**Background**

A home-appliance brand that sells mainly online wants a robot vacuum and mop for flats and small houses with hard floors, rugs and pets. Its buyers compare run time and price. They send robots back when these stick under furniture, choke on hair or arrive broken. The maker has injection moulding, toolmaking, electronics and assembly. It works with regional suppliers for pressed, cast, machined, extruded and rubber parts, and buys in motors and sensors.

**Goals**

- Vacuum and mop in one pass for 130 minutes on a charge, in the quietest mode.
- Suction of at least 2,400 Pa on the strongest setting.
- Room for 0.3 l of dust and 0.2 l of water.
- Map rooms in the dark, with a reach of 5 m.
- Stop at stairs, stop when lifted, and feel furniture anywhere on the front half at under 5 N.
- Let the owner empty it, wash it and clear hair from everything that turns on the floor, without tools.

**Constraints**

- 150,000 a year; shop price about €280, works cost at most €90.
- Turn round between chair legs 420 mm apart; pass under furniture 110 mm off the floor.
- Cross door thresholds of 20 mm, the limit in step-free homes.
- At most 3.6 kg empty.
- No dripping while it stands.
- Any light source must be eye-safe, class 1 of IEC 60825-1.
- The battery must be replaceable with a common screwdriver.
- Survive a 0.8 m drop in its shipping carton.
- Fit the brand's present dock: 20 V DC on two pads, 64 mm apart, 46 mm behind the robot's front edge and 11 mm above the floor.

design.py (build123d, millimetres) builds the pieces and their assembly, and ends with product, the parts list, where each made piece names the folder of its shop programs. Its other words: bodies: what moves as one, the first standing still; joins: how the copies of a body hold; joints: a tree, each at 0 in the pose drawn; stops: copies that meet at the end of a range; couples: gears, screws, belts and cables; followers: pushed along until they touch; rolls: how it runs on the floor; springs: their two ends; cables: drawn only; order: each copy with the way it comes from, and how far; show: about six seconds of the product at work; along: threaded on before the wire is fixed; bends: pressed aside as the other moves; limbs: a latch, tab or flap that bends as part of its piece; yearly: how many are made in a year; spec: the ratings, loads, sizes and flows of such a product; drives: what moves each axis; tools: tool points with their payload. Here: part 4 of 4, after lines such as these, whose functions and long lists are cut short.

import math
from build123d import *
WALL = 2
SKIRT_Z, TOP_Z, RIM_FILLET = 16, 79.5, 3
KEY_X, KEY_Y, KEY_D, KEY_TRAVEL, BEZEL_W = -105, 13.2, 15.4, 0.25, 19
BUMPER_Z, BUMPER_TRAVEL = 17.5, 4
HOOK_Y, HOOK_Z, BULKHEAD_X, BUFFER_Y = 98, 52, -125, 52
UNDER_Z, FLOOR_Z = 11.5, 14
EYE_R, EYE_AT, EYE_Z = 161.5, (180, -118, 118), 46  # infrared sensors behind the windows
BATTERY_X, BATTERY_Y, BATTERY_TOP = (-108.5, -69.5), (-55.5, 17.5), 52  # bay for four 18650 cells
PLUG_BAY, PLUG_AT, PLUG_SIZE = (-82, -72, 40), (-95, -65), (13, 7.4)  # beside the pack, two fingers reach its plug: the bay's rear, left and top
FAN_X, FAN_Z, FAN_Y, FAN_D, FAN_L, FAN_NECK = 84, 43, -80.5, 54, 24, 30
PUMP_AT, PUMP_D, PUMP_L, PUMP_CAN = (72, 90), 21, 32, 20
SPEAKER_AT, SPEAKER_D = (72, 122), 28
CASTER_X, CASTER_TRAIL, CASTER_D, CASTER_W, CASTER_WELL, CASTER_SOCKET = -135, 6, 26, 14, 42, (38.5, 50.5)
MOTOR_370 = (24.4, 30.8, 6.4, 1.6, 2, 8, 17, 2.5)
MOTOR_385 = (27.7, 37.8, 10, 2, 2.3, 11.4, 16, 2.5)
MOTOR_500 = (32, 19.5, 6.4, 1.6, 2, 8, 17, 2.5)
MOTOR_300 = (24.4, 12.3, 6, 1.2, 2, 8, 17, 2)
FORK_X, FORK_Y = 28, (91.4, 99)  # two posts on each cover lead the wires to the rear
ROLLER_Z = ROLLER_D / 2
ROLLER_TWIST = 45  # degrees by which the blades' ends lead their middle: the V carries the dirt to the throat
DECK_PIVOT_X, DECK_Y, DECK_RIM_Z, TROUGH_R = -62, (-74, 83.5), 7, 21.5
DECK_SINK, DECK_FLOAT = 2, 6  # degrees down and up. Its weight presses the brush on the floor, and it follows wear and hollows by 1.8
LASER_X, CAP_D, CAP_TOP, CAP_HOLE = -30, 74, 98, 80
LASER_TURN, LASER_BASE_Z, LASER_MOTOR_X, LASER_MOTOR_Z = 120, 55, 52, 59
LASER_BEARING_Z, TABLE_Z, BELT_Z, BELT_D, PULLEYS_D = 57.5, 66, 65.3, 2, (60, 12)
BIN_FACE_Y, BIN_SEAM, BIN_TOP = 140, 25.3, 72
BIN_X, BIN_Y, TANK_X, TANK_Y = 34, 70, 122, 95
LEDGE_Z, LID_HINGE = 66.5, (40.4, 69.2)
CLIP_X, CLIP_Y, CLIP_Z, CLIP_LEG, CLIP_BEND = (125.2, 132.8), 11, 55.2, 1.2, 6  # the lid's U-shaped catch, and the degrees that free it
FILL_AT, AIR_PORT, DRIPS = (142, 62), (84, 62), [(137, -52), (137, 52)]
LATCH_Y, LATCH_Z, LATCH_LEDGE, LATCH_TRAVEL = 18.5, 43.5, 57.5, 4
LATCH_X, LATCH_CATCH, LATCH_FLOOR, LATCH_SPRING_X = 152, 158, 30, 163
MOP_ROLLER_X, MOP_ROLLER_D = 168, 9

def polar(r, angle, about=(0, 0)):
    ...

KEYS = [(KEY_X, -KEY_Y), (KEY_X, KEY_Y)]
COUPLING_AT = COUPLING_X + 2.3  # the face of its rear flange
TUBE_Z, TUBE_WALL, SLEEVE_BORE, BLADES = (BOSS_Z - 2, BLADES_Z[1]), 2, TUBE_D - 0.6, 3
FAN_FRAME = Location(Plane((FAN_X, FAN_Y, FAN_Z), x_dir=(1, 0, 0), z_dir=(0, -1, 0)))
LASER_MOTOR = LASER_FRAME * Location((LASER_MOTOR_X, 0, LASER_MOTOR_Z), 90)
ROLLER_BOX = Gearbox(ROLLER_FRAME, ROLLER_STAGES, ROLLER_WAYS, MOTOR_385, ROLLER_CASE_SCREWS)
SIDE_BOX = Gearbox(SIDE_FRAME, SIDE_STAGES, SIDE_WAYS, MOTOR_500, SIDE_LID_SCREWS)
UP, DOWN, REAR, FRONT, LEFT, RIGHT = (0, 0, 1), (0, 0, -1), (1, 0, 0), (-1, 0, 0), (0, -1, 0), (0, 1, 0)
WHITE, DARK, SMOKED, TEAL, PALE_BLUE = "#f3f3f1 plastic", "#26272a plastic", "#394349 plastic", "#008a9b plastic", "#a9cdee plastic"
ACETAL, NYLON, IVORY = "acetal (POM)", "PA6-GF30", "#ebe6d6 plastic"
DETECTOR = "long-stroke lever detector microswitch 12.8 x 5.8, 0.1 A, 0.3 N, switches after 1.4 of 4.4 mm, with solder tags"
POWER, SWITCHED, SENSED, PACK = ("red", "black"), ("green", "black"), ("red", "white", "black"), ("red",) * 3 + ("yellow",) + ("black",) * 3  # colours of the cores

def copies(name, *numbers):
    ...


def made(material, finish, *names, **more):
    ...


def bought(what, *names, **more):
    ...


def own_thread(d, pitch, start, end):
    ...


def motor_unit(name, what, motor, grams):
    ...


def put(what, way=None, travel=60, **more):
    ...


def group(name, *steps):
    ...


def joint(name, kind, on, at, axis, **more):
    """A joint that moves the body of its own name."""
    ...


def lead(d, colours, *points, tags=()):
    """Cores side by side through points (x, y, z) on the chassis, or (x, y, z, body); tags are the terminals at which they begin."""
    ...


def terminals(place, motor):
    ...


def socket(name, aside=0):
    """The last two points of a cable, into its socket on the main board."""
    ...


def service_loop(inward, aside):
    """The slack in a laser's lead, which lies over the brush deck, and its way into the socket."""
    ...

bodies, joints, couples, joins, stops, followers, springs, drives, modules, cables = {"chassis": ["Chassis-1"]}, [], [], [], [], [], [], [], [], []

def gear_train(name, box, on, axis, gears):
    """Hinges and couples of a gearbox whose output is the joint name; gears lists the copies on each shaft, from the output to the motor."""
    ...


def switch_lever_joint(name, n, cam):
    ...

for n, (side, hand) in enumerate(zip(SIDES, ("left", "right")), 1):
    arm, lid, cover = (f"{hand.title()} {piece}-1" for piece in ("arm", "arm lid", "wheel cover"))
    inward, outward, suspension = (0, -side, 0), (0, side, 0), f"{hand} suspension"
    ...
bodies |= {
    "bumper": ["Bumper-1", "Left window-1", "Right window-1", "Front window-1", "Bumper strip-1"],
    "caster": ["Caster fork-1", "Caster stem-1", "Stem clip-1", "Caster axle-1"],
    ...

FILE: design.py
joints += [
    joint("bumper", "slide", "chassis", (BULKHEAD_X, 0, HOOK_Z), REAR, range=[0, BUMPER_TRAVEL]),
    joint("caster", "hinge", "chassis", (CASTER_X, 0, CASTER_SOCKET[0]), UP),
    joint("caster wheel", "hinge", "caster", (CASTER_X + CASTER_TRAIL, 0, CASTER_D / 2), RIGHT),
    joint("brush deck", "hinge", "chassis", (DECK_PIVOT_X, 0, ROLLER_Z), LEFT, range=[-DECK_SINK, DECK_FLOAT], holds_by="load", lifted=True),  # it rides on the floor
    joint("fan", "hinge", "chassis", FAN_FRAME.position, RIGHT),
    joint("laser head", "hinge", "chassis", (LASER_X, 0, BELT_Z), UP),
    joint("laser rotor", "hinge", "chassis", LASER_MOTOR.position, UP),
    joint("bin", "slide", "chassis", (TANK_X, 0, SKIRT_Z), REAR, range=[0, 150], comes_out=True, after={"latch": LATCH_TRAVEL}),
    joint("latch", "slide", "bin", (LATCH_CATCH, 0, LATCH_LEDGE), DOWN, range=[0, LATCH_TRAVEL]),
    joint("dust lid", "hinge", "bin", (LID_HINGE[0], 0, LID_HINGE[1]), LEFT, range=[0, 100], after={"latch": LATCH_TRAVEL, "bin": 150, "lid catch": CLIP_BEND}, holds_by=["Dust lid-1", "Bin body-1"]),
    joint("mop roller", "hinge", "bin", (MOP_ROLLER_X, 0, MOP_ROLLER_D / 2), RIGHT),
    *[joint(name, "slide", "chassis", (*spot, TOP_Z), DOWN, range=[0, KEY_TRAVEL], holds_by=[f"Key switch-{n}", f"Key switch button-{n}"]) for n, (name, spot) in enumerate(zip(("start key", "dock key"), KEYS), 1)]]
gear_train("roller", ROLLER_BOX, "brush deck", LEFT, [  # it sweeps rearward, and throws the dirt up into the throat
    ["Roller gear-1", "Output bearing inner ring-3", "Roller tube-1", "Roller blades-1", *copies("Bristle strip", 1, 2, 3), "Roller drive end-1", "Roller idle end-1", "Roller pin-1"],
    ["Roller step gear-1"], ["Roller pinion-1", "Roller motor shaft-1"]])
gear_train("side brush", SIDE_BOX, "chassis", UP, [  # its leading tuft sweeps toward the middle
    ["Side brush gear-1", "Side brush hub-1", *copies("Bristle tuft", 1, 2, 3), "Hub screw-3"], ["Second gear-3"], ["First gear-3"], ["Motor pinion-3", "Side brush motor shaft-1"]])
switch_lever_joint("left bumper switch", 3, "Bumper-1")
switch_lever_joint("right bumper switch", 4, "Bumper-1")

# Supply: the 14.4 V pack (16.8 V full) feeds the main board through an 8 A fuse and a main switch, which the start key closes and the controller holds. Off, it gives 40 uA.
# The dock's 20 V charges it at 0.8 A through a BQ24650 ahead of that switch, and feeds the 5 V rail too, so the robot starts on its dock with a flat pack.
# 14.4 V rail, 4.3 A at full power (4.8 on a low pack): two DRV8871 bridges (wheel motors, 0.2 A each, limited to 1.4), low-side switches for the roller (0.9 A; a shunt trips it at 2),
# side brush (0.16 A; a shunt trips it at 0.25) and pump, and the blower's own driver (2.4 A).
# 5 V rail, TPS54302, 1 A: a DRV8838 bridge for the laser's coil, laser motor, loudspeaker amplifier. 3.3 V rail, 0.4 A: controller, gyroscope, Wi-Fi, wheel encoders, light gate, cliff, infrared and bin sensors.
# Each has the cable to the socket of its name, and no plug fits a socket where it would do harm; a wheel's six poles carry motor, encoder and drop switch, the last two on one ground.
# No brakes and no stop button: a key or a drop switch stops the drives, the start key held down turns the robot off, and the bin's sensor stops the blower.
cables += [
    # the pack is plugged in and out in its bay; a fixed lead runs on from the socket there
    *lead(1.2, PACK, *[(PLUG_AT[0], y, z) for y, z in ((PLUG_AT[1], PLUG_BAY[2] - 15), (PLUG_AT[1], 20), (-61.5, 16), (-58, 20), (-58, 29), (BATTERY_Y[0] + 1, 33))]),
    *lead(1.2, PACK, (*PLUG_AT, PLUG_BAY[2] + 9), (-94.5, -65, 52), (-86, -66, 55), (-70, -59, 55.5), (-64, -42, 55.5), (-62, -25, 58.3), (-67, -15, 60.5), *socket("battery")),
    *lead(1.3, POWER, (-44, -33.5, 36, "brush deck"), (-47, -27, 38, "brush deck"), (-54, -27, 47), (-56, -33, 58), (-69, -38, 62.5), *socket("roller"), tags=terminals(ROLLER_BOX.motor, MOTOR_385)),
    *lead(0.9, ("red", "red", "yellow", "blue", "black", "black"), (FAN_X, FAN_Y - FAN_L - 10.2, FAN_Z), (80, -123, 50), (66, -119, 62), (60.5, -104, 67), (61, -92, 68), (54, -87, 68), (42, -93, 67), (FORK_X, -sum(FORK_Y) / 2, 66), (16, -94, 66), (-5, -80, 65), (-40, -72, 64), (-68, -55, 63), *socket("fan")),
    *lead(0.8, SENSED, (21.3, -58, 24), (19, -57, 34), (12, -54, 51), (-20, -52, 53), (-48, -34, 53), (-51, -8, 50), (-64, 7, 51), (-71, 10, 58), (-74, 7, 63), *socket("bin sensor")),
    # the laser's three leads share one plug and are over 200 long: it goes in while the shell stands on edge beside the robot
    *lead(0.8, ("orange", "orange", "white", "black"), (LASER_X, 0, LASER_BASE_Z + WALL), (LASER_X + 0.5, 0.5, 53), (-23, 8, 51.5), (-3, 28, 52.5), *service_loop(1.2, -5)),
    *lead(0.8, SENSED, (-20.9, -22.5, 58.3), (-23.4, -24, 57.8), (-24.1, -24.3, 55), (-22.5, -22, 51.8), (-12, -6, 52.3), (1, 26, 53), *service_loop(0, 2)),
    *lead(0.9, POWER, (-56, 45, 44), (-54, 49, 40), (-44, 57, 49), (-26, 55, 53), (-6, 46, 51), (6, 44, 53), *service_loop(2.4, 7), tags=terminals(LASER_MOTOR, MOTOR_300)),
    # power crosses to the turning head between the two coils, and data by their infrared link
    *lead(0.8, SENSED, (LASER_X, 0, TABLE_Z - 1, "laser head"), (LASER_X, 0, TABLE_Z + 2, "laser head"), (LASER_X - 1.5, 0, TABLE_Z + 4.9, "laser head")),
    *lead(1.1, POWER, (-88, 45, 51), (-81, 40, 55.5), (-74.5, 37, 59.5), *socket("side brush"), tags=terminals(SIDE_BOX.motor, MOTOR_500)),
    *lead(1.1, POWER, (PUMP_AT[0] - 10.7, PUMP_AT[1], 30), (60, 88, 42), (55, 92, 62), (FORK_X, 93.8, 64), (12, 91, 65), (-10, 78, 66), (-45, 72, 66), (-70, 58, 65), (-74, 47, 63), *socket("pump")),
    *lead(0.9, POWER, (SPEAKER_AT[0], SPEAKER_AT[1] - 8, 17.4), (62, 106, 28), (56, 99, 62), (FORK_X, 96.6, 66), (12, 95, 68), (-10, 81, 68), (-45, 75, 68), (-70, 62, 67), (-75, 54, 63.5), *socket("speaker")),
    *lead(0.8, SENSED, (-EYE_R + 6.2, 0, 52), (-151, -6, 53), (-153, -17, 56), (-155, -23, 61), *socket("front eye")),
    *lead(4, ["white"], (*PUMP_AT, FLOOR_Z + PUMP_L + 5), (75, 90, 57), (86, 87, 62), (COUPLING_AT - 15, *AIR_PORT), (COUPLING_AT - 11, *AIR_PORT))]  # silicone air tube

product = {
    "name": "Robot vacuum and mop",
    "yearly": 150000,
    "pieces":
        made("PC-ABS", WHITE, "Upper shell", "Top panel", "Turret cap", "Bumper")
        | made("ABS", WHITE, "Key bezel", "Key")
        | made("ABS", DARK, "Chassis", "Battery hatch", "Left wheel cover", "Right wheel cover", "Roller tube", "Side brush hub")
        | made("ABS", "#8b8f94 plastic", "Wheel hub", "Roller guard")
        | made("PC", "#2b2b2b plastic", "Left window", "Right window", "Front window")
        | made("PC", PALE_BLUE, "Bumper strip")
        | made("ABS", "#c24a36 plastic", "Laser hood")
        | made(NYLON, "#3c3e42 plastic", "Left arm", "Right arm", "Left arm lid", "Right arm lid", "Brush deck", "Roller gear case", "Roller gear lid", "Side brush gear case", "Side brush gear lid", "Laser base", "Laser turntable", "Roller drive end", "Roller idle end")
        | made(ACETAL, IVORY, "Motor pinion", "First gear", "Second gear", "Wheel gear", "Roller pinion", "Roller step gear", "Roller gear", "Side brush gear", "Laser pulley")
        | made(ACETAL, "black plastic", "Caster fork", "Caster wheel", "Roller cap", "Mop roller")
        | made("TPE", "black rubber", "Tyre")
        | made("TPE", TEAL, "Roller blades")
        | made("PC", SMOKED, "Bin body", "Bin base", "Dust lid", "Latch cover")
        | made("ABS", "#6f93ab plastic", "Latch")
        | made("ABS", TEAL, "Mop plate")
        | made("fabric", "#2aa3b2 fabric", "Mop cloth")
        | made("silicone", "grey rubber", "Throat seal", "Air coupling", "Inlet flap", "Fill plug")
        | made("rubber EPDM", "black rubber", "Fan ring", "Scraper lip")
        | made("foam", "dark grey foam", "Filter seal", "Pre-filter", "Fan seal", "Lid gasket", "Exhaust foam")
        | made("spring steel", "zinc steel", "Wheel spring", "Bumper spring", "Latch spring")
        | made("cold-heading steel C10C", "zinc steel", "Caster stem")
        | made("brass C260", "nickel", "Charging contact")
        | made("FR4", "green", "Main board")
        | motor_unit("Wheel motor", "brushed DC motor 370, 14.4 V, 6000 rpm, 3.5 mN m, 16 mN m at stall, with knurled shaft, Hall encoder and suppression capacitors", MOTOR_370, 58)
        | motor_unit("Roller motor", "brushed DC motor 385, 14.4 V, 11400 rpm, 8 mN m, with knurled shaft and suppression capacitors", MOTOR_385, 75)
        | motor_unit("Side brush motor", "brushed DC motor 500, 14.4 V, 7800 rpm, 1.5 mN m, with knurled shaft and suppression capacitors", MOTOR_500, 45)
        | motor_unit("Laser motor", "brushed DC motor 300, 5 V, 3500 rpm, 0.6 mN m, with knurled shaft and suppression capacitors", MOTOR_300, 22)
        | bought("brushless centrifugal blower motor 14.4 V 35 W, 26000 rpm, 2700 Pa, with driver and Hall speed encoder", "Blower", material="PBT-GF30", finish="#55585d plastic", grams=135)
        | bought("brushless centrifugal blower motor 14.4 V 35 W, 26000 rpm, 2700 Pa, with driver and Hall speed encoder", "Blower impeller", material="PBT-GF30", finish=IVORY, grams=15)
        | bought("micro diaphragm air pump 12 V 1 W, 1.5 l/min at 3 kPa", "Air pump", material="steel", finish="zinc steel", grams=30)
        | bought("silicone duckbill check valve for a 5 mm hole, opens at 1.5 kPa", "Drip valve", "Air valve", material="silicone", finish="grey rubber", grams=0.2)
        | bought("mylar-cone loudspeaker 28 mm, 8 ohm, 1 W", "Speaker", material="steel", finish="zinc steel", grams=6)
        | bought("lithium-ion battery pack 14.4 V 2.6 Ah, four 18650 cells, with protection board and thermistor", "Battery", material="PVC", finish="#2f62b5 plastic", grams=200)
        | bought("snap-in panel socket, 8 poles at 3 mm, 5 A each, keyed", "Battery socket", material="PA6", finish="black plastic", grams=2)
        | bought("keyed plug, 8 poles at 3 mm, 5 A each", "Battery plug", material="PA6", finish="black plastic", grams=1.5)
        | bought(DETECTOR, "Microswitch", material="pbt", finish="black plastic", grams=0.5)
        | bought(DETECTOR, "Microswitch lever", material="stainless steel 301", finish="stainless steel", grams=0.1)
        | bought("tactile switch 6 x 6 x 5, surface mount, 1.6 N", "Key switch", "Key switch button", material="pa6", finish="black plastic", grams=0.15)
        | bought("infrared cliff sensor module 3.3 V", "Cliff sensor", material="PC", finish="black plastic", grams=3)
        | bought("infrared dock receiver and wall sensor module 3.3 V", "Infrared sensor", material="PC", finish="black plastic", grams=2)
        | bought("Hall switch module 3.3 V", "Bin sensor", material="ABS", finish="black plastic", grams=1.5)
        | bought("laser triangulation range finder module, class 1, 0.15 to 6 m, 5 V", "Laser range finder", material="PC", finish="black plastic", grams=28)
        | bought("wireless power coil 14 x 4 on ferrite, 5 V, tuned to 125 kHz by its own capacitor, with infrared data link", "Sending coil", "Receiving coil", material="copper", finish="copper", grams=3)
        | bought("slotted light gate, optical encoder", "Light gate", material="PC", finish="black plastic", grams=0.4)
        | bought("round drive belt 2 mm, 60 Shore A, endless, 220 long", "Laser belt", material="rubber EPDM", finish="black rubber", grams=0.8, flexible=True)  # stretched 4 %: 0.4 N a strand
        | bought("washable pleated filter E11 in an ABS frame, 69 x 49 x 15", "Filter", material="ABS", finish="white plastic", grams=14)
        | bought("pliable nylon bristle strip, 144 long", "Bristle strip", material="PA6", finish="black plastic", grams=3)
        | bought("nylon bristle tuft, 78 long", "Bristle tuft", material="PA6", finish="black plastic", grams=0.6)
        | bought("sintered bronze bush 4 x 8 x 4", "Bush", material="sintered bronze SINT-A50, oil-soaked", finish="bronze, brass-coloured", grams=1)
        | bought("BEARING 688", "Output bearing inner ring", "Output bearing outer ring")
        | bought("BEARING 6804", "Laser bearing inner ring", "Laser bearing outer ring")
        | bought("MAGNET 6x3", "Bin magnet") | bought("ISO2338 2x14", "Gear pin")
        | bought("round-wire grip ring for a 5 mm caster stem, wire 0.6", "Stem clip", material="stainless spring steel 301", finish="stainless steel", flexible=True)
        | bought("stainless pin 4 x 24, knurled at one end", "Pivot pin", material="stainless steel 304", finish="stainless steel")
        | bought("hardened stainless pin 4 c9 x 12, knurled at one end", "Roller pin", material="stainless steel 420", finish="stainless steel")
        | bought("stainless pin 3 x 20, knurled at one end", "Caster axle", material="stainless steel 304", finish="stainless steel")
        | bought("knurled stainless pin 2 x 8", "Lid pin", material="stainless steel 304", finish="stainless steel")
        | bought("knurled stainless pin 2 x 12", "Mop roller pin", material="stainless steel 304", finish="stainless steel")
        | bought("TAPPING 2.9x9.5", "Shell screw", "Cap screw")
        | bought("pan-head thread-forming screw 2.5 x 7", "Board screw", "Contact screw", material="steel", finish="zinc steel", threads=own_thread(2.5, 1.1, 0, -7))
        | bought("pan-head thread-forming screw 2 x 10", "Sensor screw", material="steel", finish="zinc steel", threads=own_thread(2, 0.9, 0, -10))
        | bought("ISO7045 M2.5x5", "Motor screw") | bought("ISO7045 M2x4", "Laser motor screw")  # both set with thread lock
        | bought("flange-head thread-forming screw 2.9 x 8", "Keeper screw", material="steel", finish="zinc steel", threads=own_thread(2.9, 1.3, 0, -8))
        | bought("countersunk thread-forming screw 2.5 x 9", "Lid screw", "Hub screw", "Cover screw", "Hatch screw", "Deck screw", "Turntable screw", "Laser screw", material="steel", finish="zinc steel", threads=own_thread(2.5, 1.1, -1.35, -9))
        | bought("countersunk thread-forming screw 2.5 x 13", "Side brush screw", material="steel", finish="zinc steel", threads=own_thread(2.5, 1.1, -1.35, -13)),
    "bodies": bodies,
    "joins": joins
        + [[copy, "Chassis-1", "snap"] for copy in (*copies("Cliff sensor", 1, 2, 3, 4), "Air pump-1", "Battery socket-1")]
        + [[a, b, "press"] for a, b in (
            ("Caster stem-1", "Caster fork-1"), ("Caster axle-1", "Caster fork-1"), ("Gear pin-5", "Side brush gear case-1"), ("Gear pin-6", "Side brush gear case-1"), ("Gear pin-7", "Roller gear case-1"),
            ("Motor pinion-3", "Side brush motor shaft-1"), ("Roller pinion-1", "Roller motor shaft-1"), ("Laser pulley-1", "Laser motor shaft-1"),
            ("Output bearing outer ring-3", "Roller gear case-1"), ("Output bearing inner ring-3", "Roller gear-1"), ("Bush-3", "Roller cap-1"), ("Roller pin-1", "Roller idle end-1"),
            ("Roller blades-1", "Roller tube-1"), ("Pre-filter-1", "Filter-1"), ("Battery plug-1", "Battery socket-1"),
            ("Laser bearing outer ring-1", "Laser base-1"), ("Laser bearing inner ring-1", "Laser turntable-1"),
            ("Fan ring-1", "Blower-1"), ("Fan ring-2", "Blower-1"), ("Lid pin-1", "Dust lid-1"), ("Lid pin-2", "Dust lid-1"), ("Inlet flap-1", "Bin body-1"), ("Fill plug-1", "Bin body-1"),
            ("Drip valve-1", "Bin base-1"), ("Drip valve-2", "Bin base-1"), ("Air valve-1", "Bin body-1"), ("Mop roller pin-1", "Mop plate-1"))]
        + [[copy, "Bumper-1", "glue"] for copy in bodies["bumper"][1:]]
        + [[copy, "Roller blades-1", "glue"] for copy in copies("Bristle strip", 1, 2, 3)]
        + [[copy, "Side brush hub-1", "glue"] for copy in copies("Bristle tuft", 1, 2, 3)]
        + [[a, b, "glue"] for a, b in (("Roller drive end-1", "Roller tube-1"), ("Roller idle end-1", "Roller tube-1"), ("Bin magnet-1", "Bin base-1"), ("Scraper lip-1", "Roller guard-1"), ("Fan seal-1", "Fan ring-1"), ("Lid gasket-1", "Bin body-1"), ("Sending coil-1", "Laser base-1"), ("Light gate-1", "Laser base-1"),
                                       ("Filter seal-1", "Filter-1"), ("Speaker-1", "Chassis-1"), ("Receiving coil-1", "Laser turntable-1"), ("Mop cloth-1", "Mop plate-1"))]  # only the hook tape is glued to the plate; the cloth peels off it for washing
        + [["Top panel-1", "Upper shell-1", "snap"], ["Roller guard-1", "Brush deck-1", "snap"], ["Mop plate-1", "Bin base-1", "snap"],
           ["Bin base-1", "Bin body-1", "weld"], ["Latch cover-1", "Bin body-1", "weld"], ["Key switch-1", "Main board-1", "solder"], ["Key switch-2", "Main board-1", "solder"]],
    "joints": joints,
    "stops": stops + [
        {"joint": "bumper", "at": 0, "between": ["Bumper-1", "Chassis-1"]}, {"joint": "bumper", "at": BUMPER_TRAVEL, "between": ["Bumper-1", "Chassis-1"]},
        {"joint": "brush deck", "at": -DECK_SINK, "between": ["Brush deck-1", "Chassis-1"]}, {"joint": "brush deck", "at": DECK_FLOAT, "between": ["Brush deck-1", "Chassis-1"]},
        {"joint": "latch", "at": 0, "between": ["Latch-1", "Latch cover-1"]}, {"joint": "latch", "at": LATCH_TRAVEL, "between": ["Latch-1", "Bin body-1"]},
        {"joint": "bin", "at": 0, "between": ["Bin base-1", "Chassis-1"]}, {"joint": "dust lid", "at": 0, "between": ["Dust lid-1", "Lid gasket-1"]}],
    "couples": couples + [{"follows": "laser rotor", "drive": "laser head", "between": ["Laser pulley-1", "Laser turntable-1"], "belt": "Laser belt-1"}],
    "followers": followers,
    "bends": [["Throat seal-1", "Brush deck-1"]],  # the bellows folds as the deck floats
    "limbs": [{"name": "lid catch", "of": "Dust lid-1", "box": [[sum(CLIP_X) / 2, -CLIP_Y - 1, CLIP_Z + 2], [CLIP_X[1] + 2, CLIP_Y + 1, BIN_TOP + 1]],
               "at": [CLIP_X[1] - 1.7, 0, CLIP_Z + 2], "axis": LEFT, "range": [0, CLIP_BEND]}],
    "springs": springs + [{"copy": "Latch spring-1", "from": ["bin", [LATCH_SPRING_X, 0, LATCH_FLOOR]], "to": ["latch", [LATCH_SPRING_X, 0, LATCH_Z]]}],
    "drives": drives + [
        {"joint": "roller", "by": ["Roller motor-1", "Roller motor shaft-1"], "rated": 0.05, "peak": 0.12, "speed": 7500},
        {"joint": "side brush", "by": ["Side brush motor-1", "Side brush motor shaft-1"], "rated": 0.03, "peak": 0.08, "speed": 900},
        {"joint": "laser head", "by": ["Laser motor-1", "Laser motor shaft-1"], "rated": 0.0025, "peak": 0.01, "speed": 1800},
        {"joint": "fan", "by": ["Blower-1", "Blower impeller-1"], "rated": 0.009, "peak": 0.014, "speed": 156000}],
    "tools": [{"on": "Bin base-1", "at": [TANK_X, 0, SKIRT_Z + WALL], "payload_kg": 0.35}],  # dirt and water
    "rolls": {"along": FRONT, "wheels": [["left wheel", "Tyre-1"], ["right wheel", "Tyre-2"], ["caster wheel", "Caster wheel-1"], ["mop roller", "Mop roller-1"]]},
    "cables": cables,
    "order": [
        *modules,
        group("caster", put("Caster fork-1"), put("Caster stem-1", DOWN), put("Stem clip-1", UP, 10), put("Caster wheel-1", DOWN), put("Caster axle-1", LEFT)),
        group("side drive", put("Side brush gear case-1"), put("Side brush motor-1, Side brush motor shaft-1", UP), put(copies("Motor screw", 5, 6), DOWN), put("Motor pinion-3", DOWN),
              put(copies("Gear pin", 5, 6), DOWN), put("Side brush gear-1", DOWN), put("First gear-3", DOWN), put("Second gear-3", DOWN), put("Side brush gear lid-1", DOWN), put(copies("Lid screw", 10, 11), DOWN)),
        group("side brush", put("Side brush hub-1"), put(copies("Bristle tuft", 1, 2, 3), UP)),
        group("roller drive", put("Roller gear case-1"), put("Roller motor-1, Roller motor shaft-1", RIGHT), put(copies("Motor screw", 7, 8), LEFT), put("Roller pinion-1", LEFT),
              put("Output bearing outer ring-3, Output bearing inner ring-3", LEFT), put("Gear pin-7", LEFT)),
        group("deck", put("Brush deck-1"), put("Throat seal-1", REAR), put("@roller drive", LEFT, 70), put(copies("Deck screw", 1, 2), LEFT), put("Roller gear-1", LEFT), put("Roller step gear-1", LEFT),
              put("Roller gear lid-1", LEFT), put(copies("Lid screw", 7, 8, 9), LEFT)),

        group("roller cap", put("Roller cap-1"), put("Bush-3", LEFT)),
        group("roller", put("Roller tube-1"), put("Roller drive end-1", LEFT), put("Roller idle end-1", RIGHT), put("Roller pin-1", RIGHT), put("Roller blades-1", RIGHT, 170),
              *[put(f"Bristle strip-{k + 1}", (x, 0, z), 20) for k in range(BLADES) for x, z in [polar(1, 60 + ROLLER_TWIST / 2 + 360 * k / BLADES)]], put("@roller cap", RIGHT)),
        group("guard", put("Roller guard-1"), put("Scraper lip-1", DOWN)),
        group("blower", put("Blower-1, Blower impeller-1"), put("Fan ring-1", RIGHT), put("Fan ring-2", LEFT), put("Fan seal-1", RIGHT)),
        group("board", put("Main board-1"), put("Key switch-1, Key switch button-1", UP), put("Key switch-2, Key switch button-2", UP)),
        group("bumper", put("Bumper-1"), put("Left window-1", RIGHT, 20), put("Right window-1", LEFT, 20), put("Front window-1", REAR, 20), put("Bumper strip-1", FRONT, 200), put(copies("Bumper spring", 1, 2), REAR)),
        group("head", put("Laser turntable-1"), put("Receiving coil-1", DOWN), put("Laser range finder-1", UP), put("Laser hood-1", UP), put(copies("Turntable screw", 1, 2, 3, 4), DOWN)),
        group("laser", put("Laser base-1"), put("Laser motor-1, Laser motor shaft-1", DOWN), put(copies("Laser motor screw", 1, 2), UP), put("Laser pulley-1", UP), put("Sending coil-1, Light gate-1", UP),
              put("Laser bearing outer ring-1, Laser bearing inner ring-1", UP), put("@head", UP), put("Laser belt-1", in_place="wound")),
        group("top", put("Upper shell-1"), put("@laser", DOWN, 90), put(copies("Laser screw", 1, 2, 3), DOWN), put("Turret cap-1", UP), put(copies("Cap screw", 1, 2, 3), UP)),
        group("bin base", put("Bin base-1"), put("Drip valve-1, Drip valve-2, Bin magnet-1", UP)),
        group("filter", put("Filter-1"), put("Filter seal-1", LEFT), put("Pre-filter-1", RIGHT)),
        group("mop", put("Mop plate-1"), put("Mop roller-1", DOWN), put("Mop roller pin-1", LEFT, 14), put("Mop cloth-1", DOWN)),
        group("bin", put("Bin body-1"), put("Air valve-1", FRONT, 20), put("Inlet flap-1", path=[[12, 0, 0], [0, 0, -60]]), put("@bin base", DOWN), put("Latch spring-1", UP), put("Latch-1", UP), put("Latch cover-1", UP),
              put("Fill plug-1, Lid gasket-1", UP), put("@filter", UP), put("Dust lid-1", UP), put("Lid pin-1", LEFT, 12), put("Lid pin-2", RIGHT, 12)),
        put("Chassis-1"), put("@caster", DOWN),
        put([*copies("Charging contact", 1, 2), *copies("Cliff sensor", 1, 2, 3, 4), "Bin sensor-1", "Air pump-1", "Speaker-1", "Air coupling-1", "Exhaust foam-1", "Battery socket-1"], UP, 80), put(copies("Contact screw", 1, 2), UP),
        put(copies("Infrared sensor", 1, 2, 3), UP), put("Microswitch-3, Microswitch lever-3", UP), put("Microswitch-4, Microswitch lever-4", UP), put(copies("Sensor screw", *range(1, 7)), UP),
        put("@side drive", UP, 80), put(copies("Side brush screw", 1, 2, 3), DOWN), put("@deck", UP, 80), put(copies("Keeper screw", 1, 2), UP), put("@blower", UP, 80),
        put("@left module", UP, 90), put("@right module", UP, 90), put(copies("Cover screw", *range(1, 7)), DOWN),
        put("@board", UP), put(copies("Board screw", 1, 2, 3, 4), UP), put("@bumper", UP, 80), put("@bin", REAR, 160), put("@top", UP, 90), put(copies("Shell screw", *range(1, 7)), DOWN, 80),
        put(copies("Key", 1, 2), UP), put("Key bezel-1", UP), put("Top panel-1", UP),
        put("Battery-1", DOWN), put("Battery plug-1", DOWN), put("Battery hatch-1", DOWN), put(copies("Hatch screw", 1, 2), DOWN),
        put("@roller", path=[[0, 5, 0], [0, 0, -60]]), put("@guard", DOWN), put("@side brush", DOWN), put("Hub screw-3", DOWN), put("@mop", DOWN)],
    "show": [
        {"move": {"start key": KEY_TRAVEL, "laser head": 180}, "seconds": 0.4},
        {"move": {"start key": 0, "roll": 350, "laser head": 1260, "roller": 2160, "side brush": 900, "fan": 5400}, "seconds": 2.4, "steady": True},
        {"move": {"bumper": BUMPER_TRAVEL, "brush deck": DECK_FLOAT, "laser head": 1440}, "seconds": 0.4},
        {"move": {"bumper": 0, "brush deck": 0, "roll": 150, "caster": 180, "laser head": 2160, "roller": 3600, "side brush": 1440, "fan": 9000}, "seconds": 1.4},
        {"move": {"latch": LATCH_TRAVEL}, "seconds": 0.3},
        {"move": {"bin": 150}, "seconds": 1},
        {"move": {"lid catch": CLIP_BEND}, "seconds": 0.2},
        {"move": {"dust lid": 90}, "seconds": 0.7}],
    "spec": {"size": [350, 350, CAP_TOP], "grams": 3200, "volts": 14.4, "watts": 17, "run_hours": 2.17,
             "flows": [{"of": "water", "bar": 0.05, "in": [FILL_AT[0], FILL_AT[1], 55], "out": [*DRIPS[1], SKIRT_Z - 2], "bore": 0.8}]},
}
